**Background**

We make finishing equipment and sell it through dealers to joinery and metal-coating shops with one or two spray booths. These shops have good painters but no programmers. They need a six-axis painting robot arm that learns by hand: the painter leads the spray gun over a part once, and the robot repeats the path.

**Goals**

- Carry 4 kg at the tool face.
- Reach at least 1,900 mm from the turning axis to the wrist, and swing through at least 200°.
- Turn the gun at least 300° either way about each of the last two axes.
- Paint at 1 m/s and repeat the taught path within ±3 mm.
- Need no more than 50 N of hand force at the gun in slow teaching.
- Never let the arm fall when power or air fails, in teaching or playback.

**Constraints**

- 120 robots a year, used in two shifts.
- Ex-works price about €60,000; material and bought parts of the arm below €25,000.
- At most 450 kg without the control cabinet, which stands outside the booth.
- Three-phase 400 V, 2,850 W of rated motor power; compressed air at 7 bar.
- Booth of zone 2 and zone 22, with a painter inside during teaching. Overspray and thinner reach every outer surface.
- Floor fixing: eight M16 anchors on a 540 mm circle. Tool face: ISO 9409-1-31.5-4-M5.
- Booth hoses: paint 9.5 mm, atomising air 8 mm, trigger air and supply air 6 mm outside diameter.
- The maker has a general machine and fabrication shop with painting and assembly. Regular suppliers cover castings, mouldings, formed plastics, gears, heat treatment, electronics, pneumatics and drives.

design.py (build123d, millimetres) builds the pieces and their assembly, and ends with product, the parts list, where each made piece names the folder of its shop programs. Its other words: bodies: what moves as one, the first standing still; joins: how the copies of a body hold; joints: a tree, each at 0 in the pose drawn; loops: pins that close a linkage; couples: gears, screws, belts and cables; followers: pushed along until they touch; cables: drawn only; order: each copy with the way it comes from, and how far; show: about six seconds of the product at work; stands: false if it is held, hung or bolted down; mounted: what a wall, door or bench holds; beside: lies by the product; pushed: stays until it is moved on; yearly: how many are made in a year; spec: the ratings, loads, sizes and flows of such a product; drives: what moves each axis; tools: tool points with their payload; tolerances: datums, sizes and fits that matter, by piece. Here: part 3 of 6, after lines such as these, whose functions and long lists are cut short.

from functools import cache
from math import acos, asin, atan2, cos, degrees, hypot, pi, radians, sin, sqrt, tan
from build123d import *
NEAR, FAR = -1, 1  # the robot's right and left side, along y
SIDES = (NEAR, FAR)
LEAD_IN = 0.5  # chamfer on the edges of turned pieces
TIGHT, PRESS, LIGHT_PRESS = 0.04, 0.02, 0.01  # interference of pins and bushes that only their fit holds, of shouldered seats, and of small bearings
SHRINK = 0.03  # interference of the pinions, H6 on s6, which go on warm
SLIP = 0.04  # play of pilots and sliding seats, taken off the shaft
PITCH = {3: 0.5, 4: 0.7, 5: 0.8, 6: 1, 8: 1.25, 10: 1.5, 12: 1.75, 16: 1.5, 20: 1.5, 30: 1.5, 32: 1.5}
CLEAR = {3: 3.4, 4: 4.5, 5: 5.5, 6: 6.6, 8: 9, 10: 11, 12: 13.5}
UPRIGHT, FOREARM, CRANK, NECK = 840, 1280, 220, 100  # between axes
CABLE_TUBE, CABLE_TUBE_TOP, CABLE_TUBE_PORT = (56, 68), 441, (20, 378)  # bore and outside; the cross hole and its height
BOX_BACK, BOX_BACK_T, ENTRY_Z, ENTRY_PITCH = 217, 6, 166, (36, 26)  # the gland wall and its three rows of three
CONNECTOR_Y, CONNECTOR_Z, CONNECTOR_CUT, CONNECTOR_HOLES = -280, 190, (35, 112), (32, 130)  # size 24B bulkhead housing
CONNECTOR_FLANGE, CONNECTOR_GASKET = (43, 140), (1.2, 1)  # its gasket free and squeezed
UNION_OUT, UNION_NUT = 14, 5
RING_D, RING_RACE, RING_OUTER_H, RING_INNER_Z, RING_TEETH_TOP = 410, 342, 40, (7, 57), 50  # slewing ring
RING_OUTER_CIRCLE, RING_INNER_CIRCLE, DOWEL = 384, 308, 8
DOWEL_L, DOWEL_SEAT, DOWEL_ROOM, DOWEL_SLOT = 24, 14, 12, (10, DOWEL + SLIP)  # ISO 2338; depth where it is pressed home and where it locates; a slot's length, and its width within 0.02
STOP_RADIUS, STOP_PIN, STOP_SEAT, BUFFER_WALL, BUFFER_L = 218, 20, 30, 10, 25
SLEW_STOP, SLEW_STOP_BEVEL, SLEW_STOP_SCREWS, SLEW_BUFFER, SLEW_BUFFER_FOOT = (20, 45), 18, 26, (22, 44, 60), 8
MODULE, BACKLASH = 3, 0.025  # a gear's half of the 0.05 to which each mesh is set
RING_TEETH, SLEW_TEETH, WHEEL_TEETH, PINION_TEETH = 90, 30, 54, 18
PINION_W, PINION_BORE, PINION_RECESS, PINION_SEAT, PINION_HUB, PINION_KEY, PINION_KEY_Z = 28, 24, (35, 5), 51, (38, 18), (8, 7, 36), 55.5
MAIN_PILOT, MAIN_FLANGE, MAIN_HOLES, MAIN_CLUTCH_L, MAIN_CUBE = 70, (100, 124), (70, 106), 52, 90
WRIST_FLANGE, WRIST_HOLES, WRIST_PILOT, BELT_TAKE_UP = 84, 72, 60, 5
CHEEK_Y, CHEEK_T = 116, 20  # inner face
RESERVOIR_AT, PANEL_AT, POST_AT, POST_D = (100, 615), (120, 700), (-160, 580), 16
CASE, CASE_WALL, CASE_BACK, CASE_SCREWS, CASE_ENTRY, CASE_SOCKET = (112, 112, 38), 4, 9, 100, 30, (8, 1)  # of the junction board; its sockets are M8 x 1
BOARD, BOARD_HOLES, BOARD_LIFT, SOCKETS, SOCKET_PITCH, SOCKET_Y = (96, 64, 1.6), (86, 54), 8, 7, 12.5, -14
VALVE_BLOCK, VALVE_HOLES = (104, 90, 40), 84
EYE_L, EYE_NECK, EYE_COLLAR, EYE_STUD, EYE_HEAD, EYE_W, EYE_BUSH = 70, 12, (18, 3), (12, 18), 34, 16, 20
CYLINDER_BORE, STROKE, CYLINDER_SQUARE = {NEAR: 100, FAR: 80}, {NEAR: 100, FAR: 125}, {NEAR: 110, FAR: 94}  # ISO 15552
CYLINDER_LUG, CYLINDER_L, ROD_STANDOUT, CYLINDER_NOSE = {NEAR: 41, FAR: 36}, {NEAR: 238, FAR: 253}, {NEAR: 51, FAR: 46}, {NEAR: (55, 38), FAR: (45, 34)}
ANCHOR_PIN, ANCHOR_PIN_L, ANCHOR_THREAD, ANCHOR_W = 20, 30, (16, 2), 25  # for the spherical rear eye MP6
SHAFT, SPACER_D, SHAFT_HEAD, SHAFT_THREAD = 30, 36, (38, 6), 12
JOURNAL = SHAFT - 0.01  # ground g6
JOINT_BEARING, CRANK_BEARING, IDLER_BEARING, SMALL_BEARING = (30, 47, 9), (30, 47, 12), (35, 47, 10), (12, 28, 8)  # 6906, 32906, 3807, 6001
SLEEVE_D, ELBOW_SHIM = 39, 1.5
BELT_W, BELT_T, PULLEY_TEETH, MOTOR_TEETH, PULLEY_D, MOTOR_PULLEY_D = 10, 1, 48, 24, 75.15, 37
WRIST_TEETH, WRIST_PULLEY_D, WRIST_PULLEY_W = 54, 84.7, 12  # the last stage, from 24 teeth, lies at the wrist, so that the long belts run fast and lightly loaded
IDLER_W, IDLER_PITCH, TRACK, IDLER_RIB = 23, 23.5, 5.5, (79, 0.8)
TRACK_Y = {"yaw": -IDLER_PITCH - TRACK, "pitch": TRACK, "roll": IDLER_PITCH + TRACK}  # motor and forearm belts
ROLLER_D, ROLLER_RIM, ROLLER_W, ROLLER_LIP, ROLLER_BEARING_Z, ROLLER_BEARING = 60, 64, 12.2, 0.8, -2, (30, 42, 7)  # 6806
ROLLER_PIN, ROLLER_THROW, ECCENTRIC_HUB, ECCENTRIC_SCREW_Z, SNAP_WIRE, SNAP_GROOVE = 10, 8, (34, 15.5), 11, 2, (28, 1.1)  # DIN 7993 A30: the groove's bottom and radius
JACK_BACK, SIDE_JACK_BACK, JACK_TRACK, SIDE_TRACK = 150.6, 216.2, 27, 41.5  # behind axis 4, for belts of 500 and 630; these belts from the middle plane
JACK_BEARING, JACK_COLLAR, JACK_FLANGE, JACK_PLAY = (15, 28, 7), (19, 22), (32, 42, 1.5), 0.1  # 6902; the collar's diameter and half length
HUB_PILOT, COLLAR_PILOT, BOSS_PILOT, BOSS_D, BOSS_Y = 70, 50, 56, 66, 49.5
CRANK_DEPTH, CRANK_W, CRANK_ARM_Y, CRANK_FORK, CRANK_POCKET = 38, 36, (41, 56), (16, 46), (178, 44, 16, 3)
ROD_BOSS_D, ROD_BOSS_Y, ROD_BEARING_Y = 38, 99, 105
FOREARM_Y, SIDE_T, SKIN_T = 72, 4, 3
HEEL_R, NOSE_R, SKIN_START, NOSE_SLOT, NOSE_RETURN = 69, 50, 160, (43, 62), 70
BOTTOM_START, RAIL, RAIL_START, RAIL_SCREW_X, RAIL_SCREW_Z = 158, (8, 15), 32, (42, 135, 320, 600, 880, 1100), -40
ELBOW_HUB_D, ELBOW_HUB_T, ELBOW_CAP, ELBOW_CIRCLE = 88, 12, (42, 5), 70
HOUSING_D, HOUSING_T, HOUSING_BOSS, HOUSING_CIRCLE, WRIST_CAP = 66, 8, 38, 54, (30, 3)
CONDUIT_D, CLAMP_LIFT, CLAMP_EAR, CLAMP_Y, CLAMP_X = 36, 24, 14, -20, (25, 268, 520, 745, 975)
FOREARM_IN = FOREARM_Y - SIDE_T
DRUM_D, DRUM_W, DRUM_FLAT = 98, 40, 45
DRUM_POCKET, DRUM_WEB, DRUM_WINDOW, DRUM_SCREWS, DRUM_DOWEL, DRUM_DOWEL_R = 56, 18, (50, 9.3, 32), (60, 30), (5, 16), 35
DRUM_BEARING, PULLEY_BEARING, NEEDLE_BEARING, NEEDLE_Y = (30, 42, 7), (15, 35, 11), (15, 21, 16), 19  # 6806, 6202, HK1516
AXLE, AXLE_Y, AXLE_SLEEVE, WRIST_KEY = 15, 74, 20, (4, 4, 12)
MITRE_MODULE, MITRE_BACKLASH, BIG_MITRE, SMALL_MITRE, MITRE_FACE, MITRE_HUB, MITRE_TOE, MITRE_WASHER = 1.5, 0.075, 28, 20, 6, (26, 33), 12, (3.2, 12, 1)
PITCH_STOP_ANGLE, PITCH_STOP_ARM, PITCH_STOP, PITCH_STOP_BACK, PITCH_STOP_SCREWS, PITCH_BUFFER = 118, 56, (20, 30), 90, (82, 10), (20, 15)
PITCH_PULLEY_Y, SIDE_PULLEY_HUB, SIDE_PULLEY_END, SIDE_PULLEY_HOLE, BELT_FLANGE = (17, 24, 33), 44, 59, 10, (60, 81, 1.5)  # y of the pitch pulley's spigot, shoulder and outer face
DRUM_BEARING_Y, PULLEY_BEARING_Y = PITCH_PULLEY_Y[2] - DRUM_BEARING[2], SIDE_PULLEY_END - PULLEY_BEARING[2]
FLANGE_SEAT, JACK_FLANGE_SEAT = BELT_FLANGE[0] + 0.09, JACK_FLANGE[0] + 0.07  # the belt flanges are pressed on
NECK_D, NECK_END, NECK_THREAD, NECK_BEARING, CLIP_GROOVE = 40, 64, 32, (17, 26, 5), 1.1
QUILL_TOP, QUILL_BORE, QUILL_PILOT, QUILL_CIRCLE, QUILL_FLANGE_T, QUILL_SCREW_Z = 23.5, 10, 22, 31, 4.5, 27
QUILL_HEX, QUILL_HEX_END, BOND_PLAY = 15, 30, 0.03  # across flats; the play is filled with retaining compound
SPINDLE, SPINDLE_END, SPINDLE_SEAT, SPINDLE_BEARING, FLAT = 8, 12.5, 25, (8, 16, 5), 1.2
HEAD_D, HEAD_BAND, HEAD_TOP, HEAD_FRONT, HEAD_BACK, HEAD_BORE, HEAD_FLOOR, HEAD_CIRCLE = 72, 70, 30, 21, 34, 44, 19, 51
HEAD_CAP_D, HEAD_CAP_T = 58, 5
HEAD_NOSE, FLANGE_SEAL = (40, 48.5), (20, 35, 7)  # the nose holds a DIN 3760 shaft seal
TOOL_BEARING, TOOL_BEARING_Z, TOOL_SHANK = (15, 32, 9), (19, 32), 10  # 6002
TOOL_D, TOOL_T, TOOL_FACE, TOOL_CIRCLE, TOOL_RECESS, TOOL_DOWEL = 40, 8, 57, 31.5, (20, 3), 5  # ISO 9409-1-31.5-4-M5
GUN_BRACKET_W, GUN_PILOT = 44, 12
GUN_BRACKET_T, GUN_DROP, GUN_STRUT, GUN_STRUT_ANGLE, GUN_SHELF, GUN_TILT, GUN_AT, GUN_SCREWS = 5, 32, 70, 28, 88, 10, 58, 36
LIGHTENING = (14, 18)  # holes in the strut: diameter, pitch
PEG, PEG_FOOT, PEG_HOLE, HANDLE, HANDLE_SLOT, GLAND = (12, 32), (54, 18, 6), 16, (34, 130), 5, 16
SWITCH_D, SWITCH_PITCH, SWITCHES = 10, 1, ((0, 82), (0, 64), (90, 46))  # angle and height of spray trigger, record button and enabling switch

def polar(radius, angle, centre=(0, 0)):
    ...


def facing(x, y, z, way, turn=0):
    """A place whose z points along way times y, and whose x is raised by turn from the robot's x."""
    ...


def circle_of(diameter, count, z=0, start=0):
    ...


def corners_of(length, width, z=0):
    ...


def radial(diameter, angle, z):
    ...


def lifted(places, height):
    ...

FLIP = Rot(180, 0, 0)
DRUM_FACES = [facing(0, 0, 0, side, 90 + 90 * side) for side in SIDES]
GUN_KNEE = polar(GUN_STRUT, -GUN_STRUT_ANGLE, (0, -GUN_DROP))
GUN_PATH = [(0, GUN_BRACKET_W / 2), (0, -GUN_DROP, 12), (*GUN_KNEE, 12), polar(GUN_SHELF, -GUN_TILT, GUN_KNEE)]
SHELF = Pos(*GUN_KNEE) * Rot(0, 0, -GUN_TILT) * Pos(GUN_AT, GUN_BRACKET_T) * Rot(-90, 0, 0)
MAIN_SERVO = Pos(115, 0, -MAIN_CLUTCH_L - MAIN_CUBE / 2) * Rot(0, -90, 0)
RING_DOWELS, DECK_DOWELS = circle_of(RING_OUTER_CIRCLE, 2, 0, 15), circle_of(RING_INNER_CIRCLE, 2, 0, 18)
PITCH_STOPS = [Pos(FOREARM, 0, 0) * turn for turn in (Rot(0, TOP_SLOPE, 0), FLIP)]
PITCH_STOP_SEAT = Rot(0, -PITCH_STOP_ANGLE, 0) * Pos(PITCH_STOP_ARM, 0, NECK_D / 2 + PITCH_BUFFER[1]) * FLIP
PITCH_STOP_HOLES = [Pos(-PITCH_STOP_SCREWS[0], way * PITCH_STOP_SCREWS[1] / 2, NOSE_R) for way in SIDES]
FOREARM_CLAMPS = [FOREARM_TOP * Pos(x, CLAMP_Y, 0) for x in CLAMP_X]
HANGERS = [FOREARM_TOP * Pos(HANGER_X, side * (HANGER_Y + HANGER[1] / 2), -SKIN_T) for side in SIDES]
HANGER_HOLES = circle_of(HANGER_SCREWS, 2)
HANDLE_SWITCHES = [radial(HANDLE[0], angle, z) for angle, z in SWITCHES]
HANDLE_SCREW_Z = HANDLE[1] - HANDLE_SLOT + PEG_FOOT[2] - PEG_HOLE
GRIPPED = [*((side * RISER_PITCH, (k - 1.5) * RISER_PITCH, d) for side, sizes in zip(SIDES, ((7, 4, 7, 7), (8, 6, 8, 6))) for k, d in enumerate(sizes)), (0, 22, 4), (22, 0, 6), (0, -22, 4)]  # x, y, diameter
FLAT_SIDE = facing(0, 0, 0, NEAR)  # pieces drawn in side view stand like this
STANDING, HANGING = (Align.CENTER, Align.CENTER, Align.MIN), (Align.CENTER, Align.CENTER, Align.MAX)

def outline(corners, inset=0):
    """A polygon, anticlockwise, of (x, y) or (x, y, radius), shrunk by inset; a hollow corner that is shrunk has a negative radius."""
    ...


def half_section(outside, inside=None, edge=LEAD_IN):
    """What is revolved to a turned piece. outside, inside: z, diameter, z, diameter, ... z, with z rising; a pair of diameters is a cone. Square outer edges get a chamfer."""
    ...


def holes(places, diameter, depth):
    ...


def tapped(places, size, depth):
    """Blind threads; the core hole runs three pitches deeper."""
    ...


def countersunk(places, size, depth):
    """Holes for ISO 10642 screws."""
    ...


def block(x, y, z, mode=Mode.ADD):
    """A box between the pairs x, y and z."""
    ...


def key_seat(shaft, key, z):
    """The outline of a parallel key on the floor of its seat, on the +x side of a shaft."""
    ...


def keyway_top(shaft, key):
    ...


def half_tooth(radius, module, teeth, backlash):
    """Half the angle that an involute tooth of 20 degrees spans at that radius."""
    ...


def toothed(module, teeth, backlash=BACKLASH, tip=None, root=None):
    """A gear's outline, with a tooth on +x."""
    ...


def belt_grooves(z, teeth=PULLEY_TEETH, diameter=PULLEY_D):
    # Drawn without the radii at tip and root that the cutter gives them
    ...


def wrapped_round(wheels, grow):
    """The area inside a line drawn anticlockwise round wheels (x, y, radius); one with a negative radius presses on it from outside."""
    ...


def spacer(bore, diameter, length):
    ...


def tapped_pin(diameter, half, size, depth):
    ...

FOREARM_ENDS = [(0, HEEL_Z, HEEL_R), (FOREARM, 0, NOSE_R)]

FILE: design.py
def make_forearm_top():
    """One strip from behind the elbow, along the top and round the nose, slotted for the wrist; drawn in side view."""
    heel = FOREARM_ENDS[0][:2]
    underside = [heel, polar(2 * HEEL_R, SKIN_START, heel), (-2 * HEEL_R, -2 * NOSE_R), (FOREARM - NOSE_RETURN, -2 * NOSE_R), (FOREARM - NOSE_RETURN, 0)]
    with BuildPart() as top:
        with BuildSketch():
            add(wrapped_round(FOREARM_ENDS, 0))
            add(wrapped_round(FOREARM_ENDS, -SKIN_T), mode=Mode.SUBTRACT)
            Polygon(*underside, align=None, mode=Mode.SUBTRACT)
        extrude(amount=FOREARM_IN, both=True)
        with BuildSketch(Plane.XZ):
            with Locations((FOREARM + NOSE_SLOT[1], 0)):
                SlotOverall(4 * NOSE_SLOT[1], NOSE_SLOT[0])
        extrude(amount=-2 * NOSE_R, mode=Mode.SUBTRACT)
        block((FOREARM - 2 * NOSE_RETURN, FOREARM + NOSE_RETURN), (-2 * NOSE_R, 0), (-NOSE_SLOT[0] / 2, NOSE_SLOT[0] / 2), Mode.SUBTRACT)
        holes([FLAT_SIDE.inverse() * place * Pos(CLAMP_EAR, 0, 1) for place in FOREARM_CLAMPS], CLEAR[4], SKIN_T + 2)
        holes([FLAT_SIDE.inverse() * hanger * place for hanger in HANGERS for place in lifted(HANGER_HOLES, SKIN_T + 1)], CLEAR[4], SKIN_T + 2)
        holes([FLAT_SIDE.inverse() * PITCH_STOPS[0] * place for place in lifted(PITCH_STOP_HOLES, 1)], CLEAR[4], SKIN_T + 2)
    return top.part


def make_forearm_bottom():
    with BuildPart() as bottom:
        block((BOTTOM_START, FOREARM - NOSE_RETURN - 1), (0.5 - FOREARM_IN, FOREARM_IN - 0.5), (0, SKIN_T))
        holes([Pos(0, 0, NOSE_R) * PITCH_STOPS[1] * place for place in PITCH_STOP_HOLES], CLEAR[4], SKIN_T)
    return bottom.part


def make_forearm_rail():
    with BuildPart() as rail:
        block((RAIL_START, FOREARM - NOSE_RETURN - 5), (-RAIL[0] / 2, RAIL[0] / 2), (SKIN_T - NOSE_R, SKIN_T - NOSE_R + RAIL[1]))
        holes([facing(x, RAIL[0] / 2, RAIL_SCREW_Z, FAR) for x in RAIL_SCREW_X], 5, RAIL[0])
    return rail.part


def make_elbow_hub():
    with BuildPart() as hub:
        revolve(half_section((BOSS_Y + ELBOW_SHIM, SPACER_D, FOREARM_IN - ELBOW_HUB_T, ELBOW_HUB_D, FOREARM_IN, ELBOW_CAP[0] - SLIP, FOREARM_Y), (BOSS_Y + ELBOW_SHIM, SHAFT + SLIP, FOREARM_Y)))
        holes(circle_of(ELBOW_CIRCLE, 3, FOREARM_IN), 8, ELBOW_HUB_T)
    return hub.part


def make_elbow_shaft():
    """A little short, so that the caps draw the stack tight."""
    return tapped_pin(JOURNAL, FOREARM_Y - 0.5, 10, 18)


def make_elbow_cap():
    with BuildPart() as cap:
        revolve(half_section((0, ELBOW_CAP[0] - 1, ELBOW_CAP[1]), (0, CLEAR[10], ELBOW_CAP[1]), 1))
    return cap.part


def make_jack_pulley():
    """Takes the middle belt's drive to both faces of the drum, by two short belts; their grooves are in line."""
    (_, seat, _), (_, waist, lip), collar = JACK_BEARING, JACK_FLANGE, JACK_COLLAR[1]
    (low, high), (inner, outer) = ((y - TRACK, y + TRACK) for y in (TRACK_Y["pitch"], JACK_TRACK))
    end = outer + lip
    with BuildPart() as pulley:
        revolve(half_section((-end, JACK_FLANGE_SEAT, -outer, MOTOR_PULLEY_D, -inner, waist, low - lip, BELT_FLANGE[1], low, PULLEY_D, high, FLANGE_SEAT, high + lip, waist, inner, MOTOR_PULLEY_D, outer, JACK_FLANGE_SEAT, end),
                             (-end, seat - LIGHT_PRESS, -collar, seat - 3, collar, seat - LIGHT_PRESS, end), 0.3))
        extrude(belt_grooves(low), 2 * TRACK, mode=Mode.SUBTRACT)
        for start in (-outer, inner):
            extrude(belt_grooves(start, MOTOR_TEETH, MOTOR_PULLEY_D), 2 * TRACK, mode=Mode.SUBTRACT)
    return pulley.part


def make_side_jack_pulley():
    """Takes an outer belt's drive on to a side pulley."""
    (_, seat, width), lip = JACK_BEARING, JACK_FLANGE[2]
    (low, high), (inner, outer) = ((y - TRACK, y + TRACK) for y in (TRACK_Y["roll"], SIDE_TRACK))
    start, end = low - lip, outer + lip
    with BuildPart() as pulley:
        revolve(half_section((start, FLANGE_SEAT, low, PULLEY_D, high, BELT_FLANGE[1], inner, MOTOR_PULLEY_D, outer, JACK_FLANGE_SEAT, end),
                             (start, seat - LIGHT_PRESS, start + width, seat - 3, end - width, seat - LIGHT_PRESS, end), 0.3))
        extrude(belt_grooves(low), 2 * TRACK, mode=Mode.SUBTRACT)
        extrude(belt_grooves(inner, MOTOR_TEETH, MOTOR_PULLEY_D), 2 * TRACK, mode=Mode.SUBTRACT)
    return pulley.part


def make_jack_flange():
    with BuildPart() as flange:
        revolve(half_section((0, JACK_FLANGE[1], JACK_FLANGE[2]), (0, JACK_FLANGE[0], JACK_FLANGE[2]), 0))
    return flange.part


def make_jack_pin():
    (collar, half), journal = JACK_COLLAR, JACK_BEARING[0] - LIGHT_PRESS
    with BuildPart() as pin:
        revolve(half_section((-FOREARM_IN, journal, -half, collar, half, journal, FOREARM_IN)))
        tapped([Pos(0, 0, FOREARM_IN), FLIP * Pos(0, 0, FOREARM_IN)], 8, 19)
    return pin.part


JACK_END, SIDE_JACK_END = JACK_COLLAR[1] + JACK_BEARING[2], SIDE_TRACK + TRACK + JACK_FLANGE[2]  # the outer bearings' faces


def make_jack_spacer():
    return spacer(JACK_BEARING[0], JACK_COLLAR[0], FOREARM_IN - JACK_PLAY - JACK_END)


def make_side_jack_spacer():
    return spacer(JACK_BEARING[0], JACK_COLLAR[0], FOREARM_IN - JACK_PLAY - SIDE_JACK_END)


def make_pitch_stop():
    """Holds a buffer in the neck's way, at either end of the nose's slot; drawn from axis 4."""
    (width, height), skin = PITCH_STOP, NOSE_R - SKIN_T
    with BuildPart() as stop:
        block((-PITCH_STOP_BACK, 0), (-width / 2, width / 2), (skin - height, skin))
        split(bisect_by=Plane(PITCH_STOP_SEAT), keep=Keep.BOTTOM)
        tapped([PITCH_STOP_SEAT], 6, 12)
        tapped(lifted(PITCH_STOP_HOLES, -SKIN_T), 4, 11)
    return stop.part


# Wrist

def make_wrist_housing():
    low = FOREARM_IN - HOUSING_T
    with BuildPart() as housing:
        revolve(half_section((low, HOUSING_D, FOREARM_IN, HOUSING_BOSS - SLIP, AXLE_Y), (low, AXLE_SLEEVE, AXLE_Y)))
        holes(circle_of(HOUSING_CIRCLE, 6, FOREARM_IN), 4, HOUSING_T)
    return housing.part


def make_wrist_cap():
    with BuildPart() as cap:
        revolve(half_section((0, *WRIST_CAP), (0, CLEAR[5], WRIST_CAP[1])))
    return cap.part


def make_long_axle_spacer():
    """Carries the axle in its housing and backs a side gear; it is faced to suit, which sets that gear's mesh."""
    length = AXLE_Y - SIDE_PULLEY_END
    with BuildPart() as sleeve:
        revolve(half_section((0, AXLE_SLEEVE - PRESS, length), (0, AXLE, length), 0.3))
    return sleeve.part


def make_short_axle_spacer():
    """Between a rod pivot and its bearing."""
    return spacer(SMALL_BEARING[0], SMALL_BEARING[0] + 5, ROD_BEARING_Y - ROD_BOSS_Y + 1)


def make_wrist_axle():
    """Stands still, so that the belts' pull does not fatigue it. Plain h6 shafting of 60 HRC, on which the needles run; the caps seat on its ends, so that their screws load no bearing."""
    return tapped_pin(AXLE, AXLE_Y, 5, 11)


def make_side_pulley():
    """Pressed and keyed on a mitre gear that rides on the wrist axle."""
    nose, low, high = PITCH_PULLEY_Y[2], SIDE_TRACK - WRIST_PULLEY_W / 2, SIDE_TRACK + WRIST_PULLEY_W / 2
    with BuildPart() as pulley:
        revolve(half_section((nose, MITRE_HUB[1], nose + 1, SIDE_PULLEY_HUB, low, WRIST_PULLEY_D, high, SIDE_PULLEY_HUB, SIDE_PULLEY_END),
                             (nose, DRUM_BEARING[0] - TIGHT, PULLEY_BEARING_Y, PULLEY_BEARING[1] - PRESS, SIDE_PULLEY_END), 0.3))
        extrude(belt_grooves(low, WRIST_TEETH, WRIST_PULLEY_D), WRIST_PULLEY_W, mode=Mode.SUBTRACT)
        block((0, keyway_top(DRUM_BEARING[0], WRIST_KEY)), (-WRIST_KEY[0] / 2, WRIST_KEY[0] / 2), (nose, SIDE_PULLEY_END), Mode.SUBTRACT)
        holes(corners_of(*DRUM_SCREWS, high), SIDE_PULLEY_HOLE, WRIST_PULLEY_W)  # the pitch pulley's screws go in through these
    return pulley.part


def make_pitch_pulley():
    """Screwed and dowelled to a face of the drum, which it carries on a side gear's hub."""
    spigot, shoulder, face = PITCH_PULLEY_Y
    seat, low, thickness = DRUM_BEARING[1], face - WRIST_PULLEY_W, face - DRUM_W / 2
    with BuildPart() as pulley:
        revolve(half_section((spigot, DRUM_POCKET - SLIP, DRUM_W / 2, WRIST_PULLEY_D - 4, low, WRIST_PULLEY_D, face), (spigot, DRUM_POCKET - 4, shoulder, seat - 3, DRUM_BEARING_Y, seat - PRESS, face), 0.3))
        extrude(belt_grooves(low, WRIST_TEETH, WRIST_PULLEY_D), WRIST_PULLEY_W, mode=Mode.SUBTRACT)
        countersunk(corners_of(*DRUM_SCREWS, face), 4, thickness)
        holes([Pos(0, DRUM_DOWEL_R, face)], DRUM_DOWEL[0], thickness)
    return pulley.part


def make_belt_flange():
    with BuildPart() as flange:
        revolve(half_section((0, BELT_FLANGE[1], BELT_FLANGE[2]), (0, BELT_FLANGE[0], BELT_FLANGE[2]), 0))
    return flange.part


def make_wrist_drum():
    """The body of axis 4; the neck leaves it along -z."""
    width, top, bottom = DRUM_WINDOW
    with BuildPart() as drum:
        Cylinder(DRUM_D / 2, DRUM_W, rotation=(90, 0, -90))
        split(bisect_by=Plane.XY.offset(-DRUM_FLAT))
        holes([facing(0, side * DRUM_W / 2, 0, side) for side in SIDES], DRUM_POCKET, (DRUM_W - DRUM_WEB) / 2)
        with BuildSketch(Plane.XZ):  # room for the neck's two mitre gears
            with Locations((0, -(top + bottom) / 2)):
                RectangleRounded(width, bottom - top, 4.5)
        extrude(amount=DRUM_W, both=True, mode=Mode.SUBTRACT)
        holes([facing(0, DRUM_W / 2, 0, FAR)], AXLE + 1, DRUM_W)
        for face in DRUM_FACES:
            tapped([face * place for place in corners_of(*DRUM_SCREWS, DRUM_W / 2)], 4, 14)
        holes([DRUM_FACES[0] * Pos(0, DRUM_DOWEL_R, DRUM_W / 2)], DRUM_DOWEL[0], DRUM_W)
        holes([Pos(0, 0, -DRUM_FLAT) * FLIP], NECK_THREAD, DRUM_FLAT - bottom)
        holes([Pos(0, 0, -DRUM_FLAT) * FLIP], NECK_THREAD - PITCH[NECK_THREAD], DRUM_FLAT - bottom + 5)
        holes([Pos(0, 0, DRUM_D / 2)], 8 - PITCH[8], DRUM_D / 2 + top)  # a key reaches the spindle's screw through here
        holes([Pos(0, 0, DRUM_D / 2)], 8, 11)  # a plug then keeps grease in and paint out
    return drum.part


def make_wrist_neck():
    """Screws into the drum, M32 x 1.5; z runs from axis 4 to the head."""
    top, (_, seat, width) = DRUM_WINDOW[2], NECK_BEARING
    with BuildPart() as neck:
        revolve(half_section((top, NECK_THREAD, DRUM_FLAT - 3, NECK_THREAD - 2.2, DRUM_FLAT, NECK_D, NECK_END), (top, seat - LIGHT_PRESS, top + width, seat - 3, NECK_END - width, seat - LIGHT_PRESS, NECK_END)))
        holes([radial(NECK_D, 180, DRUM_FLAT + 7)], 4, 4)  # for a hook spanner, DIN 1810 B
    return neck.part


def make_quill():
    """The hollow shaft of axis 5, which carries the head; its gear is bonded on a hexagon."""
    bore, face, clip, (_, seat, width) = NECK_BEARING[0], NECK - HEAD_TOP, DRUM_WINDOW[2], SPINDLE_BEARING
    with BuildPart() as quill:
        revolve(half_section((QUILL_TOP, bore, clip - CLIP_GROOVE, bore - 0.8, clip, bore, NECK_END, bore + 3, face - QUILL_FLANGE_T, NECK_D, face, QUILL_PILOT - SLIP, face + width),
                             (QUILL_TOP, QUILL_BORE + 1, SPINDLE_SEAT + 0.1, QUILL_BORE, SPINDLE_SEAT + 8.1, QUILL_BORE - 1, face, seat - LIGHT_PRESS, face + width), 0.4))
        with BuildSketch(Plane.XY.offset(QUILL_TOP)):
            Circle(bore)
            RegularPolygon((QUILL_HEX - BOND_PLAY) / 2, 6, major_radius=False, rotation=30, mode=Mode.SUBTRACT)
        extrude(amount=QUILL_HEX_END - QUILL_TOP, mode=Mode.SUBTRACT)
        countersunk([place * FLIP for place in circle_of(QUILL_CIRCLE, 4, face - QUILL_FLANGE_T, 45)], 3, QUILL_FLANGE_T)
    return quill.part


def make_spindle():
    """Takes the drive of axis 6 down the neck."""
    with BuildPart() as spindle:
        revolve(half_section((SPINDLE_END, SPINDLE, NECK - SPINDLE_END), edge=0.3))
        for low, high in ((SPINDLE_END, SPINDLE_SEAT), (NECK - SPINDLE_SEAT, NECK - SPINDLE_END)):
            block((SPINDLE / 2 - FLAT, SPINDLE), (-SPINDLE, SPINDLE), (low, high), Mode.SUBTRACT)
        tapped([Pos(0, 0, SPINDLE_END) * FLIP, Pos(0, 0, NECK - SPINDLE_END)], 3, 8)
    return spindle.part


def make_wrist_head():
    """The body of axis 5: z is axis 6, y points up the neck."""
    top = Pos(0, HEAD_TOP, 0) * Rot(-90, 0, 0)
    with BuildPart() as head:
        Sphere(HEAD_D / 2)
        revolve(half_section((-HEAD_BACK, HEAD_BAND, HEAD_FRONT), (-HEAD_BACK, 0, -HEAD_FLOOR, HEAD_BORE, HEAD_FRONT)), mode=Mode.INTERSECT)
        split(bisect_by=Plane(top), keep=Keep.BOTTOM)
        holes([top], QUILL_PILOT, HEAD_TOP)
        holes([Pos(0, -HEAD_D / 2, 0) * Rot(90, 0, 0)], 8, HEAD_D / 2)  # for grease, and the key of the spindle's screw
        tapped([top * place for place in circle_of(QUILL_CIRCLE, 4, 0, 45)], 3, 6.5)
        tapped(circle_of(HEAD_CIRCLE, 4, HEAD_FRONT, 45), 3, 8)
    return head.part


def make_head_cap():
    low, face, (_, seat, width), (inner, outer) = HEAD_FRONT - 3, HEAD_FRONT + HEAD_CAP_T, TOOL_BEARING, TOOL_BEARING_Z
    with BuildPart() as cap:
        revolve(half_section((low, HEAD_BORE - SLIP, HEAD_FRONT, HEAD_CAP_D, face, *HEAD_NOSE),
                             (low, seat - LIGHT_PRESS, inner + width, seat - 3, outer, seat - LIGHT_PRESS, HEAD_NOSE[1] - FLANGE_SEAL[2], FLANGE_SEAL[1], HEAD_NOSE[1])))
        holes(circle_of(HEAD_CIRCLE, 4, face, 45), CLEAR[3], HEAD_CAP_T)
    return cap.part


def make_tool_flange():
    bore, _, width = TOOL_BEARING
    with BuildPart() as flange:
        revolve(half_section((SPINDLE_END, TOOL_SHANK, TOOL_BEARING_Z[0] + 0.5, bore, TOOL_BEARING_Z[1] + width, FLANGE_SEAL[0], TOOL_FACE - TOOL_T, TOOL_D, TOOL_FACE),
                             (SPINDLE_END, 0, TOOL_FACE - TOOL_RECESS[1], TOOL_RECESS[0], TOOL_FACE), 0.3))
        block((TOOL_SHANK / 2 - FLAT, TOOL_SHANK), (-TOOL_SHANK, TOOL_SHANK), (SPINDLE_END, TOOL_BEARING_Z[0] + 0.5), Mode.SUBTRACT)
        tapped([Pos(0, 0, SPINDLE_END) * FLIP], 5, 12)
        holes(circle_of(TOOL_CIRCLE, 4, TOOL_FACE, 45), 5, TOOL_T)
        holes([Pos(0, TOOL_CIRCLE / 2, TOOL_FACE)], TOOL_DOWEL, TOOL_T)
    return flange.part


def make_tool_spacer():
    """Between the inner rings, faced to the length of the head cap's shoulder, so that the screw's force passes the balls by."""
    return spacer(TOOL_BEARING[0], FLANGE_SEAL[0], TOOL_BEARING_Z[1] - TOOL_BEARING_Z[0] - TOOL_BEARING[2])


def make_gun_pilot():
    """Pressed into the gun bracket; centres it in the tool flange's recess."""
    with BuildPart() as pilot:
        revolve(half_section((0.2 - TOOL_RECESS[1], TOOL_RECESS[0] - PRESS, 0, GUN_PILOT + TIGHT, GUN_BRACKET_T)))
    return pilot.part

def make_gun_bracket():
    """Drawn in side view, from the tool flange's face."""
    face = Plane((GUN_BRACKET_T, 0, 0), x_dir=(0, 1, 0), z_dir=(1, 0, 0)).location
    strut = Pos(0, -GUN_DROP) * Rot(0, 0, -GUN_STRUT_ANGLE) * Pos(GUN_STRUT / 2 + 2, GUN_BRACKET_T) * Rot(-90, 0, 0)
    beyond = polar(2 * GUN_SHELF, -GUN_TILT, GUN_KNEE)
    loop = [(0, TOOL_D), *GUN_PATH[1:3], beyond, (beyond[0], TOOL_D)]
    with BuildPart() as bracket:
        extrude(outline(loop), GUN_BRACKET_W / 2, both=True)
        extrude(outline(loop, GUN_BRACKET_T), GUN_BRACKET_W / 2, both=True, mode=Mode.SUBTRACT)
        split(bisect_by=Plane(GUN_PATH[0], z_dir=(0, -1, 0)))
        split(bisect_by=Plane(GUN_PATH[3], z_dir=polar(-1, -GUN_TILT)))
        holes([face * place for place in circle_of(TOOL_CIRCLE, 4, 0, 45)], CLEAR[5], GUN_BRACKET_T)
        holes([face * Pos(TOOL_CIRCLE / 2, 0)], TOOL_DOWEL + SLIP, GUN_BRACKET_T)
        holes([face], GUN_PILOT, GUN_BRACKET_T)
        holes([strut * Pos(k * LIGHTENING[1], 0) for k in (-1, 0, 1)], LIGHTENING[0], GUN_BRACKET_T)
        holes([SHELF * place for place in circle_of(GUN_SCREWS, 2)], CLEAR[6], GUN_BRACKET_T)
    return bracket.part


def make_handle_peg():
    """Held under the gun by both its screws. The teaching handle slides over the peg, and its slot straddles the foot."""
    length, width, height = PEG_FOOT
    with BuildPart() as peg:
        with BuildSketch():
            RectangleRounded(length, width - SLIP, 6)
        extrude(amount=-height)
        Cylinder((PEG[0] - SLIP) / 2, PEG[1], align=HANGING)
        countersunk([place * FLIP for place in circle_of(GUN_SCREWS, 2, -height)], 6, height)
        holes([radial(PEG[0], 90, -PEG_HOLE)], 5.2, PEG[0])  # the handle's screw enters as a cross pin
    return peg.part


def make_teaching_handle():
    """Taken off for playback."""
    diameter, length = HANDLE
    with BuildPart() as handle:
        revolve(half_section((0, diameter, length - 30, (diameter, diameter - 8), length - 20, diameter - 8, length), (0, GLAND, 12, GLAND - PITCH[GLAND], length - 42, 0, length - PEG[1], PEG[0], length)))
        block((-diameter, diameter), (-PEG_FOOT[1] / 2, PEG_FOOT[1] / 2), (length - HANDLE_SLOT, length), Mode.SUBTRACT)
        holes([radial(diameter, 90, HANDLE_SCREW_Z)], 5, diameter / 2)
        holes(HANDLE_SWITCHES, SWITCH_D, diameter / 2)
    return handle.part



KEY_SIZE = {3: 2.5, 4: 3, 5: 4, 6: 5, 8: 6, 10: 8, 12: 10}


def hexagon(across, z=0):
    with BuildSketch(Plane.XY.offset(z)) as sketch:
        RegularPolygon(across / 2, 6, major_radius=False)
    return sketch.sketch


def turned(outside, inside=None, edge=0):
    with BuildPart() as piece:
        revolve(half_section(outside, inside, edge))
    return piece.part


def socket_screw(steps, across, depth):
    with BuildPart() as screw:
        revolve(half_section(steps, edge=0))
        extrude(hexagon(across, steps[-1]), -depth, mode=Mode.SUBTRACT)
    return screw.part


@cache
def make_cap_screw(d, length):
    return socket_screw((-length, d, 0, {3: 5.5, 4: 7, 5: 8.5, 6: 10, 8: 13, 10: 16, 12: 18}[d], d), KEY_SIZE[d], 0.55 * d)


@cache
def make_button_screw(d, length):
    head = {3: 5.7, 4: 7.6, 5: 9.5, 6: 10.5, 8: 14, 10: 17.5}[d]
    return socket_screw((-length, d, 0, (head, 0.9 * head), 0.22 * d, (0.9 * head, 0.45 * head), 0.55 * d), 0.6 * d, 0.35 * d)


@cache
def make_countersunk_screw(d, length):
    return socket_screw((-length, d, -0.62 * d, (d, 2.24 * d), 0), 0.66 * d, 0.4 * d)


@cache
def make_set_screw(d, length):
    return socket_screw((-length, d, 0), d / 2, 0.4 * length)


@cache
def make_shoulder_screw(d, length, thread, thread_length, head_height):
    return socket_screw((-length - thread_length, thread, -length, d - 0.02, 0, 1.5 * d, head_height), d / 2, 0.6 * head_height)


@cache
def make_nut(d, across, height):
    with BuildPart() as nut:
        extrude(hexagon(across), height)
        holes([Pos(0, 0, height)], d, height)
    return nut.part


@cache
def make_locking_nut(d, across, height, overall):
    with BuildPart() as nut:
        add(make_nut(d, across, height))
        revolve(half_section((height, (0.94 * across, 0.8 * across), overall), (height, d, overall), 0))
    return nut.part


@cache
def make_ring(bore, outside, width):
    return turned((0, outside, width), (0, bore, width))


@cache
def make_dowel(d, length):
    return turned((0, d, length), edge=LEAD_IN)


@cache
def make_square_key(width, height, length):
    with BuildPart() as key:
        Box(length, width, height, align=STANDING)
    return key.part


@cache
def make_inner_ring(bore, outside, width):
    land, race = bore + 0.32 * (outside - bore), bore + 0.5 * (outside - bore)
    return turned((0, land, 0.3 * width, race, 0.7 * width, land, width), (0, bore, width))


@cache
def make_outer_ring(bore, outside, width):
    """With its seals, which lie a little under the faces."""
    land, race, rim = (bore + share * (outside - bore) + 0.06 for share in (0.32, 0.5, 0.72))
    return turned((0, outside, width), (0, rim, 0.3, land, 0.3 * width - 0.03, race, 0.7 * width + 0.03, land, width - 0.3, rim, width))


def make_locknut():
    with BuildPart() as nut:
        revolve(half_section((0, (38, 45), 2, 45, 7), (0, SHAFT, 7), 0))
        with PolarLocations(22.5, 4):
            Box(4, 5, 14, mode=Mode.SUBTRACT)
    return nut.part


@cache
def make_circlip(groove, outside, thickness):
    with BuildPart() as clip:
        revolve(half_section((0, outside, thickness), (0, groove, thickness), 0).rotate(Axis.Z, 10), Axis.Z, 340)
    return clip.part


@cache
def make_snap_ring():
    """Round wire without lugs, so that it goes in down the roller's bore."""
    with BuildPart() as ring:
        Torus(ROLLER_BEARING[0] / 2, SNAP_WIRE / 2, major_angle=345)
    return ring.part


def make_slewing_outer_ring():
    race = RING_RACE + 0.1
    with BuildPart() as ring:
        revolve(half_section((0, RING_D, RING_OUTER_H), (0, race, 16, (race, race + 14), 23, (race + 14, race), 30, race, RING_OUTER_H), 0))
        holes(circle_of(RING_OUTER_CIRCLE, 12, RING_OUTER_H), CLEAR[12], RING_OUTER_H)
        holes([place * FLIP for place in RING_DOWELS], DOWEL, DOWEL_SEAT)
    return ring.part


def make_slewing_inner_ring():
    (low, high), pitch = RING_INNER_Z, MODULE * RING_TEETH / 2
    with BuildPart() as ring:
        revolve(half_section((low, RING_RACE, 16, (RING_RACE, RING_RACE + 14), 23, (RING_RACE + 14, RING_RACE), 30, RING_RACE, high), (low, pitch, RING_TEETH_TOP, 2 * pitch + 12, high), 0))
        extrude(Rot(0, 0, 90) * toothed(MODULE, RING_TEETH, -BACKLASH, pitch + 1.25 * MODULE, pitch - 0.9 * MODULE), high, dir=(0, 0, 1), mode=Mode.SUBTRACT)
        holes(circle_of(RING_INNER_CIRCLE, 10, high), 12, 26)
        holes(lifted(DECK_DOWELS, high), DOWEL, DOWEL_SEAT)
    return ring.part


@cache
def make_buffer(pin, length):
    """A sleeve that is stretched over a stop."""
    return make_ring(pin - 0.4, pin + 2 * BUFFER_WALL, length)


def make_slew_buffer():
    with BuildPart() as pad:
        Box(*SLEW_BUFFER, align=STANDING)
        holes([Pos(0, 0, SLEW_BUFFER[2])], 11, SLEW_BUFFER[2] - SLEW_BUFFER_FOOT)
        holes([Pos(0, 0, SLEW_BUFFER_FOOT)], CLEAR[6], SLEW_BUFFER_FOOT)
    return pad.part


def make_pitch_buffer():
    return turned((-10, 6, 0, *PITCH_BUFFER))


def make_grease_nipple():
    with BuildPart() as nipple:
        extrude(hexagon(9), 3)
        revolve(half_section((-5.5, 8, 1, 6.5, 5, 4.5, 7, (6.5, 4), 10), edge=0))
    return nipple.part


def rotor_steps(frame, length, shaft, reach, gap=0):
    """Encoder end, brake disc, magnets and shaft."""
    return (6 - length - gap, shaft + gap / 5, -0.8 * length - gap / 10, 0.7 * frame + 2 * gap, -0.75 * length + gap / 10, shaft + gap / 5,
            -0.6 * length - gap, 0.55 * frame + 2 * gap, -0.15 * length + gap, shaft + gap / 5, reach)


def servo_plug(frame, length):
    """Where the cable leaves the servo's angled plug."""
    return Pos(frame / 2 + 12, 24, 22 - length) * Rot(-90, 0, 0)


@cache
def make_servo(frame, length, shaft):
    """The flange is at z = 0 and the plug on +x."""
    with BuildPart() as servo:
        Box(frame, frame, length, align=HANGING)
        chamfer(servo.edges().filter_by(Axis.Z), frame / 10)
        with Locations(radial(frame, 0, 22 - length)):
            Cylinder(7, 12, align=STANDING)
        with Locations(servo_plug(frame, length)):
            Cylinder(9, 36, align=HANGING)
        revolve(half_section(rotor_steps(frame, length, shaft, 0, 0.5), edge=0), mode=Mode.SUBTRACT)
    return servo.part


@cache
def make_rotor(frame, length, shaft, reach):
    return turned(rotor_steps(frame, length, shaft, reach))


MAIN_MOTOR, WRIST_MOTOR = (80, 150, 19), (60, 97, 14)  # frame, length with brake, shaft


@cache
def make_main_gearbox():
    """A planetary stage and a right-angle bevel stage; z = 0 is the clutch's mounting face."""
    with BuildPart() as gearbox:
        with BuildSketch(Plane.XY.offset(-MAIN_CLUTCH_L)):
            RectangleRounded(*MAIN_FLANGE, 9)
        extrude(amount=-10)
        with BuildSketch(Plane.XY.offset(-MAIN_CLUTCH_L)):
            RectangleRounded(MAIN_CUBE, MAIN_CUBE, 8)
        extrude(amount=-MAIN_CUBE)
        with Locations(MAIN_SERVO):
            Cylinder(38, 72, align=STANDING)
            Box(MAIN_MOTOR[0], MAIN_MOTOR[0], 16, align=STANDING)
        holes([MAIN_SERVO * FLIP], MAIN_MOTOR[2] + 0.1, 110)
        revolve(half_section((-133, 22.1, -80.05, 71, -69.95, 22.1, -MAIN_CLUTCH_L), edge=0), mode=Mode.SUBTRACT)
        holes(corners_of(*MAIN_HOLES, -MAIN_CLUTCH_L), CLEAR[8], 10)
    return gearbox.part


@cache
def make_main_gearbox_shaft():
    with BuildPart() as shaft:
        revolve(half_section((-132, 22, -80, 70, -70, 22, -22), edge=0))
        block((0, 13.5), (-3, 3), (-48, -24))  # key
    return shaft.part


@cache
def make_main_clutch():
    with BuildPart() as clutch:
        revolve(half_section((-MAIN_CLUTCH_L, 96, 0, MAIN_PILOT - SLIP, 3), edge=0))
        with BuildSketch(Plane.XY.offset(-8), Plane.XY.offset(-MAIN_CLUTCH_L)):
            RectangleRounded(*MAIN_FLANGE, 9)
        extrude(amount=8)
        with Locations(*corners_of(*MAIN_HOLES)):
            Cylinder(7.5, MAIN_CLUTCH_L, align=HANGING)
        with Locations(MAIN_AIR):
            Cylinder(5, 14, align=HANGING)
        revolve(half_section((-MAIN_CLUTCH_L, 40, -46.05, 81, -9.95, 28.1, 3), edge=0), mode=Mode.SUBTRACT)
        holes(corners_of(*MAIN_HOLES), CLEAR[8], MAIN_CLUTCH_L)
        holes(circle_of(MAIN_ENCODER[2], 2, 3, 90), 3, 8)
    return clutch.part


@cache
def make_main_clutch_shaft():
    """Both toothed halves, engaged."""
    end = PINION_SEAT + PINION_W - PINION_RECESS[1] - 0.3
    with BuildPart() as shaft:
        revolve(half_section((-46, 80, -10, 28, PINION_SEAT - PINION_HUB[1], PINION_BORE + SHRINK, end), (-46, 22, -21, 0, end), 0))
        block((0, 13.7), (-3, 3), (-46, -21), Mode.SUBTRACT)
        extrude(key_seat(PINION_BORE, (*PINION_KEY[:2], PINION_KEY[2] + PINION_KEY[0]), PINION_KEY_Z), PINION_KEY[1], mode=Mode.SUBTRACT)
        holes([Pos(0, 0, end)], 6, 18)
    return shaft.part


@cache
def make_wrist_gearbox():
    """z = 0 is the cheek's inner face."""
    with BuildPart() as gearbox:
        revolve(half_section((-58, WRIST_PILOT, -0.5), (-58, 14.1, -40.05, 47, -29.95, 14.1, -0.5), 0))
        with BuildSketch(Plane.XY.offset(-CHEEK_T)):
            RectangleRounded(WRIST_FLANGE, WRIST_FLANGE, 6)
            Circle(WRIST_PILOT / 2, mode=Mode.SUBTRACT)
        extrude(amount=-7)
        holes(corners_of(WRIST_HOLES, WRIST_HOLES, -CHEEK_T), CLEAR[5], 7)
    return gearbox.part


@cache
def make_wrist_gearbox_shaft():
    with BuildPart() as shaft:
        revolve(half_section((-40, 46, -30, 14, 28), (-40, 14.5, -33, 0, 28), 0))
        block((0, 9), (-2.5, 2.5), (8, 26))  # key
    return shaft.part


@cache
def make_wrist_clutch():
    with BuildPart() as clutch:
        with BuildSketch():
            RectangleRounded(WRIST_FLANGE, WRIST_FLANGE, 6)
        extrude(amount=10)
        Cylinder(31, WRIST_ENCODER[3], align=STANDING)
        with Locations(WRIST_AIR):
            Cylinder(4, 12, align=HANGING)
        revolve(half_section((0, 24, 5.95, 49, 50.05, 14.1, WRIST_ENCODER[3]), edge=0), mode=Mode.SUBTRACT)
        holes(corners_of(WRIST_HOLES, WRIST_HOLES, 10), 5, 10)
        holes(circle_of(WRIST_ENCODER[2], 2, WRIST_ENCODER[3], 90), 3, 8)
    return clutch.part


@cache
def make_wrist_clutch_shaft():
    """A belt passes between the ends of two that face each other."""
    end = CHEEK_Y - BELT_W / 2
    with BuildPart() as shaft:
        revolve(half_section((6, 48, 50, 14, end), (6, 14, 29, 0, end), 0))
        block((0, 9.2), (-2.5, 2.5), (6, 29), Mode.SUBTRACT)
        block((6, 8), (-7, 7), (80, CHEEK_Y), Mode.SUBTRACT)  # flat for the pulley's set screw
    return shaft.part


MAIN_ENCODER, WRIST_ENCODER = (28, 64, 52, 3), (14, 52, 40, 64)  # bore, outside, screw circle, place on the drive's z
MAIN_AIR, WRIST_AIR = radial(120, 90, -26), radial(82, 180, 30)


@cache
def make_encoder(bore, outside, circle):
    with BuildPart() as encoder:
        revolve(half_section((0, outside, 10), (0, bore + 1, 1.95, bore + 12.1, 8.05, bore + 6.1, 10), 0))
        holes(circle_of(circle, 2, 10, 90), CLEAR[3], 10)
    return encoder.part


def hub_screw(bore):
    return radial(bore + 10, 180, 13)


@cache
def make_encoder_hub(bore):
    with BuildPart() as hub:
        revolve(half_section((2, bore + 12, 8, bore + 6, 10.3, bore + 10, 15.7), (2, bore, 15.7), 0))
        holes([hub_screw(bore)], 3, bore / 2 + 5)
    return hub.part


@cache
def make_motor_pulley():
    with BuildPart() as pulley:
        revolve(half_section((-TRACK - 1, 42, -TRACK, MOTOR_PULLEY_D, TRACK, 42, TRACK + 1, 26, 15.5), (-TRACK - 1, 14, 15.5), 0))
        extrude(belt_grooves(-TRACK, MOTOR_TEETH, MOTOR_PULLEY_D), 2 * TRACK, mode=Mode.SUBTRACT)
        holes([radial(26, 0, 11)], 5, 13)
    return pulley.part


@cache
def make_belt(*wheels):
    """Wound endless; it is looped round its wheels before these go into the arm."""
    # The corded back, lying on the pulleys' tips, without its teeth
    with BuildPart() as belt:
        extrude(wrapped_round(wheels, BELT_T), BELT_W / 2, both=True)
        extrude(wrapped_round(wheels, 0), BELT_W / 2, both=True, mode=Mode.SUBTRACT)
    return belt.part


def mitre_teeth(teeth):
    """The toothed cone of a mitre gear, with its apex at the origin. The teeth stand a quarter pitch off x, so that any two mesh."""
    cone, root = MITRE_MODULE * teeth / sqrt(2), 1.25 * MITRE_MODULE
    toe = 1 - MITRE_FACE / cone
    flank = [polar(cone + h, half_tooth(cone + h, MITRE_MODULE, teeth * sqrt(2), MITRE_BACKLASH), (-cone, 0)) for h in (-root - 0.3, -root / 2, 0, MITRE_MODULE / 2, MITRE_MODULE)]
    heel = Plane((cone / sqrt(2), 0, cone / sqrt(2)), x_dir=(1, 0, -1), z_dir=(1, 0, 1))
    section = [heel.from_local_coords(point) for point in flank + [(x, -y) for x, y in flank[::-1]]]
    outer, inner = (heel.from_local_coords((-root, 0)) * share for share in (1.015, toe - 0.015))
    with BuildPart() as gear:
        revolve(half_section((inner.Z, (2 * inner.X, 2 * outer.X), outer.Z, 2 * outer.X, outer.Z + 0.3), edge=0))
        with PolarLocations(0, teeth, 90 / teeth):
            add(Solid.make_loft([Wire.make_polygon([point * share for point in section]) for share in (toe, 1)], True))
    return gear.part


def make_side_mitre(teeth, waist):
    """Its hub carries a drum bearing and a side pulley, and is bored for a needle bearing."""
    back, shoulder, hub, end = MITRE_MODULE * teeth / 2 + 1, MITRE_HUB[1], DRUM_BEARING[0], PULLEY_BEARING_Y - 0.5
    with BuildPart() as gear:
        add(mitre_teeth(teeth))
        revolve(half_section((back, waist, PITCH_PULLEY_Y[1]), edge=0))
        revolve(half_section((PITCH_PULLEY_Y[1], shoulder, DRUM_BEARING_Y, hub, end), edge=0))
        revolve(half_section((0, AXLE + 1, NEEDLE_Y, NEEDLE_BEARING[1], end), edge=0), mode=Mode.SUBTRACT)
        extrude(key_seat(hub, (*WRIST_KEY[:2], WRIST_KEY[2] + WRIST_KEY[0]), SIDE_TRACK), WRIST_KEY[1], mode=Mode.SUBTRACT)
    return gear.part


def make_quill_mitre():
    bore, end = NECK_BEARING[0], DRUM_WINDOW[2] - CLIP_GROOVE
    with BuildPart() as gear:
        add(mitre_teeth(BIG_MITRE))
        revolve(half_section((22, 28, end), edge=0))
        extrude(Rot(0, 0, 30) * hexagon(QUILL_HEX), end, mode=Mode.SUBTRACT)
        holes([Pos(0, 0, QUILL_TOP)], bore + 1, QUILL_TOP)  # the broach runs out here
        holes([Pos(0, 0, end)], bore + 1, end - QUILL_HEX_END)
        holes([radial(28, 0, QUILL_SCREW_Z)], 4, 14)
    return gear.part


@cache
def make_small_mitre(bore, *hub):
    """Its D-bore is broached through; it is bonded on its shaft, and drawn home by a washer and a screw on the spot-faced toe."""
    with BuildPart() as gear:
        add(mitre_teeth(SMALL_MITRE))
        revolve(half_section((16, *hub), edge=0))
        holes([Pos(0, 0, hub[-1])], bore + BOND_PLAY, hub[-1])
        block((bore / 2 - FLAT, (bore + BOND_PLAY) / 2), (1 - bore / 2, bore / 2 - 1), (MITRE_TOE, hub[-1]))
        holes([Pos(0, 0, MITRE_TOE)], 16, 2)
    return gear.part


CYLINDER_PORTS = {side: [radial(CYLINDER_SQUARE[side] + 20, 90, CYLINDER_LUG[side] + z) for z in (CYLINDER_L[side] - 21, 21)] for side in SIDES}  # to pull, to push


def cylinder(side):
    """With its rear eye at the origin; the working port has a hose-burst valve, the other a silencer."""
    lug, square, (nose, nose_length) = CYLINDER_LUG[side], CYLINDER_SQUARE[side], CYLINDER_NOSE[side]
    front = lug + CYLINDER_L[side]
    with BuildPart() as barrel:
        with BuildSketch(Plane.XY.offset(lug), Plane.XY.offset(front - 43)):
            RectangleRounded(square, square, 10)
        extrude(amount=43)
        with BuildSketch(Plane.XY.offset(lug)):
            RectangleRounded(square - 4, square - 4, 22)
        extrude(amount=CYLINDER_L[side])
        revolve(half_section((front, nose, front + nose_length), edge=0))
        extrude(Plane.YZ * outline([(-27, -27, 26), (27, -27, 26), (27, lug), (-27, lug)]), 9, both=True)
        Cylinder(14, ANCHOR_W, rotation=(0, 90, 0))
        with Locations(*CYLINDER_PORTS[side]):
            Cylinder(8, 10, align=HANGING)
        holes([radial(ANCHOR_W, 0, 0)], ANCHOR_PIN + 0.03, ANCHOR_W)
        revolve(half_section((lug + 43, CYLINDER_BORE[side], lug + 73 + STROKE[side], 25.1, front + nose_length), edge=0), mode=Mode.SUBTRACT)
    return barrel.part


def make_large_balance_cylinder():
    return cylinder(NEAR)


def make_balance_cylinder():
    return cylinder(FAR)


def piston_rod(side):
    """Its tapped end is at the origin."""
    piston = 43 - CYLINDER_L[side] - ROD_STANDOUT[side]
    return turned((piston, CYLINDER_BORE[side] - 0.1, piston + 30, 25, 0), (piston, 0, -EYE_STUD[1] - 3, EYE_STUD[0], 0))


def make_large_piston_rod():
    return piston_rod(NEAR)


def make_piston_rod():
    return piston_rod(FAR)


def make_reservoir():
    with BuildPart() as tank:
        Cylinder(45, 2 * CHEEK_Y - 24)
        fillet(tank.edges().filter_by(GeomType.CIRCLE), 25)
        Cylinder(12, 2 * CHEEK_Y)
        with Locations(*RESERVOIR_PORTS):
            Cylinder(7, 14, align=HANGING)
        holes([Pos(0, 0, CHEEK_Y), FLIP * Pos(0, 0, CHEEK_Y)], 8, 14)
    return tank.part


RESERVOIR = facing(RESERVOIR_AT[0], 0, RESERVOIR_AT[1], NEAR)
RESERVOIR_PORTS = [radial(110, -20, 0), radial(110, -60, 60)]
VALVE_PORTS = [Pos(k * 10 + 5, -VALVE_BLOCK[1] / 2 - 8, VALVE_BLOCK[2] - 10) * Rot(90, 0, 0) for k in range(-5, 5)]
REGULATOR_PORTS = [Pos(-VALVE_BLOCK[0] / 2 - 12, y, VALVE_BLOCK[2] - 10) * Rot(0, -90, 0) for y in (25, -5)]


def make_valve_block():
    with BuildPart() as valves:
        Box(*VALVE_BLOCK, align=STANDING)
        with Locations(*(Pos(x, VALVE_BLOCK[1] / 2, VALVE_BLOCK[2] / 2) * Rot(-90, 0, 0) for x in (-34, 34))):
            Cylinder(14, 28, align=STANDING)  # the regulators' knobs
        with Locations(*VALVE_PORTS):
            Cylinder(4.2, 8, align=HANGING)
        with Locations(*REGULATOR_PORTS):
            Cylinder(8, 12, align=HANGING)
        holes(circle_of(VALVE_HOLES, 2, VALVE_BLOCK[2]), CLEAR[5], VALVE_BLOCK[2])
    return valves.part


def make_connector():
    with BuildPart() as housing:
        with BuildSketch():
            RectangleRounded(*CONNECTOR_FLANGE, 4)
        extrude(amount=4)
        with BuildSketch():
            RectangleRounded(CONNECTOR_FLANGE[0], 120, 5)
        extrude(amount=29)
        block((-16, 16), (-54, 54), (-12, 0))  # the contact insert
        block((-18, 18), (-56, 56), (20, 29), Mode.SUBTRACT)
        holes([Pos(x, k * 8, 20) for x in (-9, 0, 9) for k in range(-6, 7)], 3, 6)
        holes(corners_of(*CONNECTOR_HOLES, 4), CLEAR[4], 4)
    return housing.part


def make_connector_gasket():
    thickness = CONNECTOR_GASKET[0]
    with BuildPart() as gasket:
        with BuildSketch():
            RectangleRounded(*CONNECTOR_FLANGE, 4)
            RectangleRounded(*CONNECTOR_CUT, 3, mode=Mode.SUBTRACT)
        extrude(amount=thickness)
        holes(corners_of(*CONNECTOR_HOLES, thickness), CLEAR[4], thickness)
    return gasket.part


@cache
def make_brass_gland(thread, across, height, bore):
    with BuildPart() as gland:
        revolve(half_section((-BOX_BACK_T, thread, height - 4, (across - 1, bore + 3), height), edge=0))
        extrude(hexagon(across), 5)
        extrude(hexagon(across, height - 4), -8)  # the dome nut
        holes([Pos(0, 0, height)], bore, height + BOX_BACK_T)
    return gland.part


@cache
def make_union(hose, thread, across, length):
    """A bulkhead union with a push-in collet at each end."""
    ring, socket = hose + 5, hose + 8
    with BuildPart() as union:
        extrude(hexagon(across), 5)
        revolve(half_section((-length, ring, 3 - length, thread, 0, thread - 1, UNION_OUT - 3, ring, UNION_OUT), edge=0))
        revolve(half_section((-length, hose, socket - length, hose - 2, UNION_OUT - socket, hose, UNION_OUT), edge=0), mode=Mode.SUBTRACT)
    return union.part


def make_handle_socket():
    """A feed-through: the handle plugs into its front, and the barriers' own blue cable onto its back."""
    return turned((-25, 12, -15, 16, 0, 20, 4), (-25, 8.3, -17, 0, -5, 12, 4))


def make_handle_plug():
    return turned((-8.5, 12, 0, 20, 5.5, 19, 36, (19, 14), 46.5), edge=LEAD_IN)


def make_gland():
    with BuildPart() as gland:
        extrude(hexagon(19), 3.5)
        revolve(half_section((-8, GLAND, 6, 21, 19, (21, 15), 25), edge=0))
        holes([Pos(0, 0, 25)], 5.4, 33)
    return gland.part


def make_cable_grip():
    """Carries the cables' weight at the top of their tube; each finished lead is laid in through a slit."""
    with BuildPart() as grip:
        revolve(half_section((-8, CABLE_TUBE[0] + 0.6, 0, CABLE_TUBE[1], 3), edge=0))
        for x, y, d in GRIPPED:
            holes([Pos(x, y, 3)], d + 0.4, 11)
            with Locations(Pos(x, y) * Rot(0, 0, degrees(atan2(y, x)))):
                Box(CABLE_TUBE[1], 0.3, 22, align=(Align.MIN, Align.CENTER, Align.CENTER), mode=Mode.SUBTRACT)
    return grip.part


@cache
def make_case_socket():
    return turned((-8, CASE_SOCKET[0], 0, 11, 3, CASE_SOCKET[0], 9))


CASE_PLUG_END = Pos(0, -20, 21) * Rot(90, 0, 0)


@cache
def make_case_plug():
    with BuildPart() as plug:
        revolve(half_section((3, 10, 27), (3, CASE_SOCKET[0], 10, 0, 27), 0))
        with Locations(CASE_PLUG_END):
            Cylinder(4, 20, align=HANGING)
    return plug.part


@cache
def make_grommet(bore, hole, wall):
    return turned((-wall - 1.5, hole + 2.5, -wall, hole, 0, hole + 2.5, 1.5), (-wall - 1.5, bore + 0.1, 1.5))


@cache
def make_standoff():
    with BuildPart() as standoff:
        extrude(hexagon(5.5), BOARD_LIFT)
        Cylinder(1.5, 5, align=HANGING)
        holes([Pos(0, 0, BOARD_LIFT)], 3, 6)
    return standoff.part


def make_rod_end():
    """The stud points up."""
    with BuildPart() as eye:
        Cylinder(16, 12, rotation=(90, 0, 0))
        revolve(half_section((13, 11, 21, 12, 54), edge=0))
        Sphere(11.15, mode=Mode.SUBTRACT)
    return eye.part


def make_rod_end_ball():
    with BuildPart() as ball:
        Sphere(11.12)
        add(make_ring(12, 24, CRANK_FORK[0]).moved(Pos(0, 0, -CRANK_FORK[0] / 2)), mode=Mode.INTERSECT)
    return ball.part

@cache
def make_conduit_clamp():
    """The conduit runs along x."""
    with BuildPart() as clamp:
        with BuildSketch(Plane.YZ):
            Rectangle(CONDUIT_D, CLAMP_LIFT, align=(Align.CENTER, Align.MIN))
            with Locations((0, CLAMP_LIFT)):
                Circle(CONDUIT_D / 2 + 5)
                Circle(CONDUIT_D / 2 + 0.3, mode=Mode.SUBTRACT)
        extrude(amount=8, both=True)
        block((0, CLAMP_EAR + 7), (-8, 8), (0, 3))
        holes([Pos(CLAMP_EAR, 0, 3)], CLEAR[4], 3)
    return clamp.part
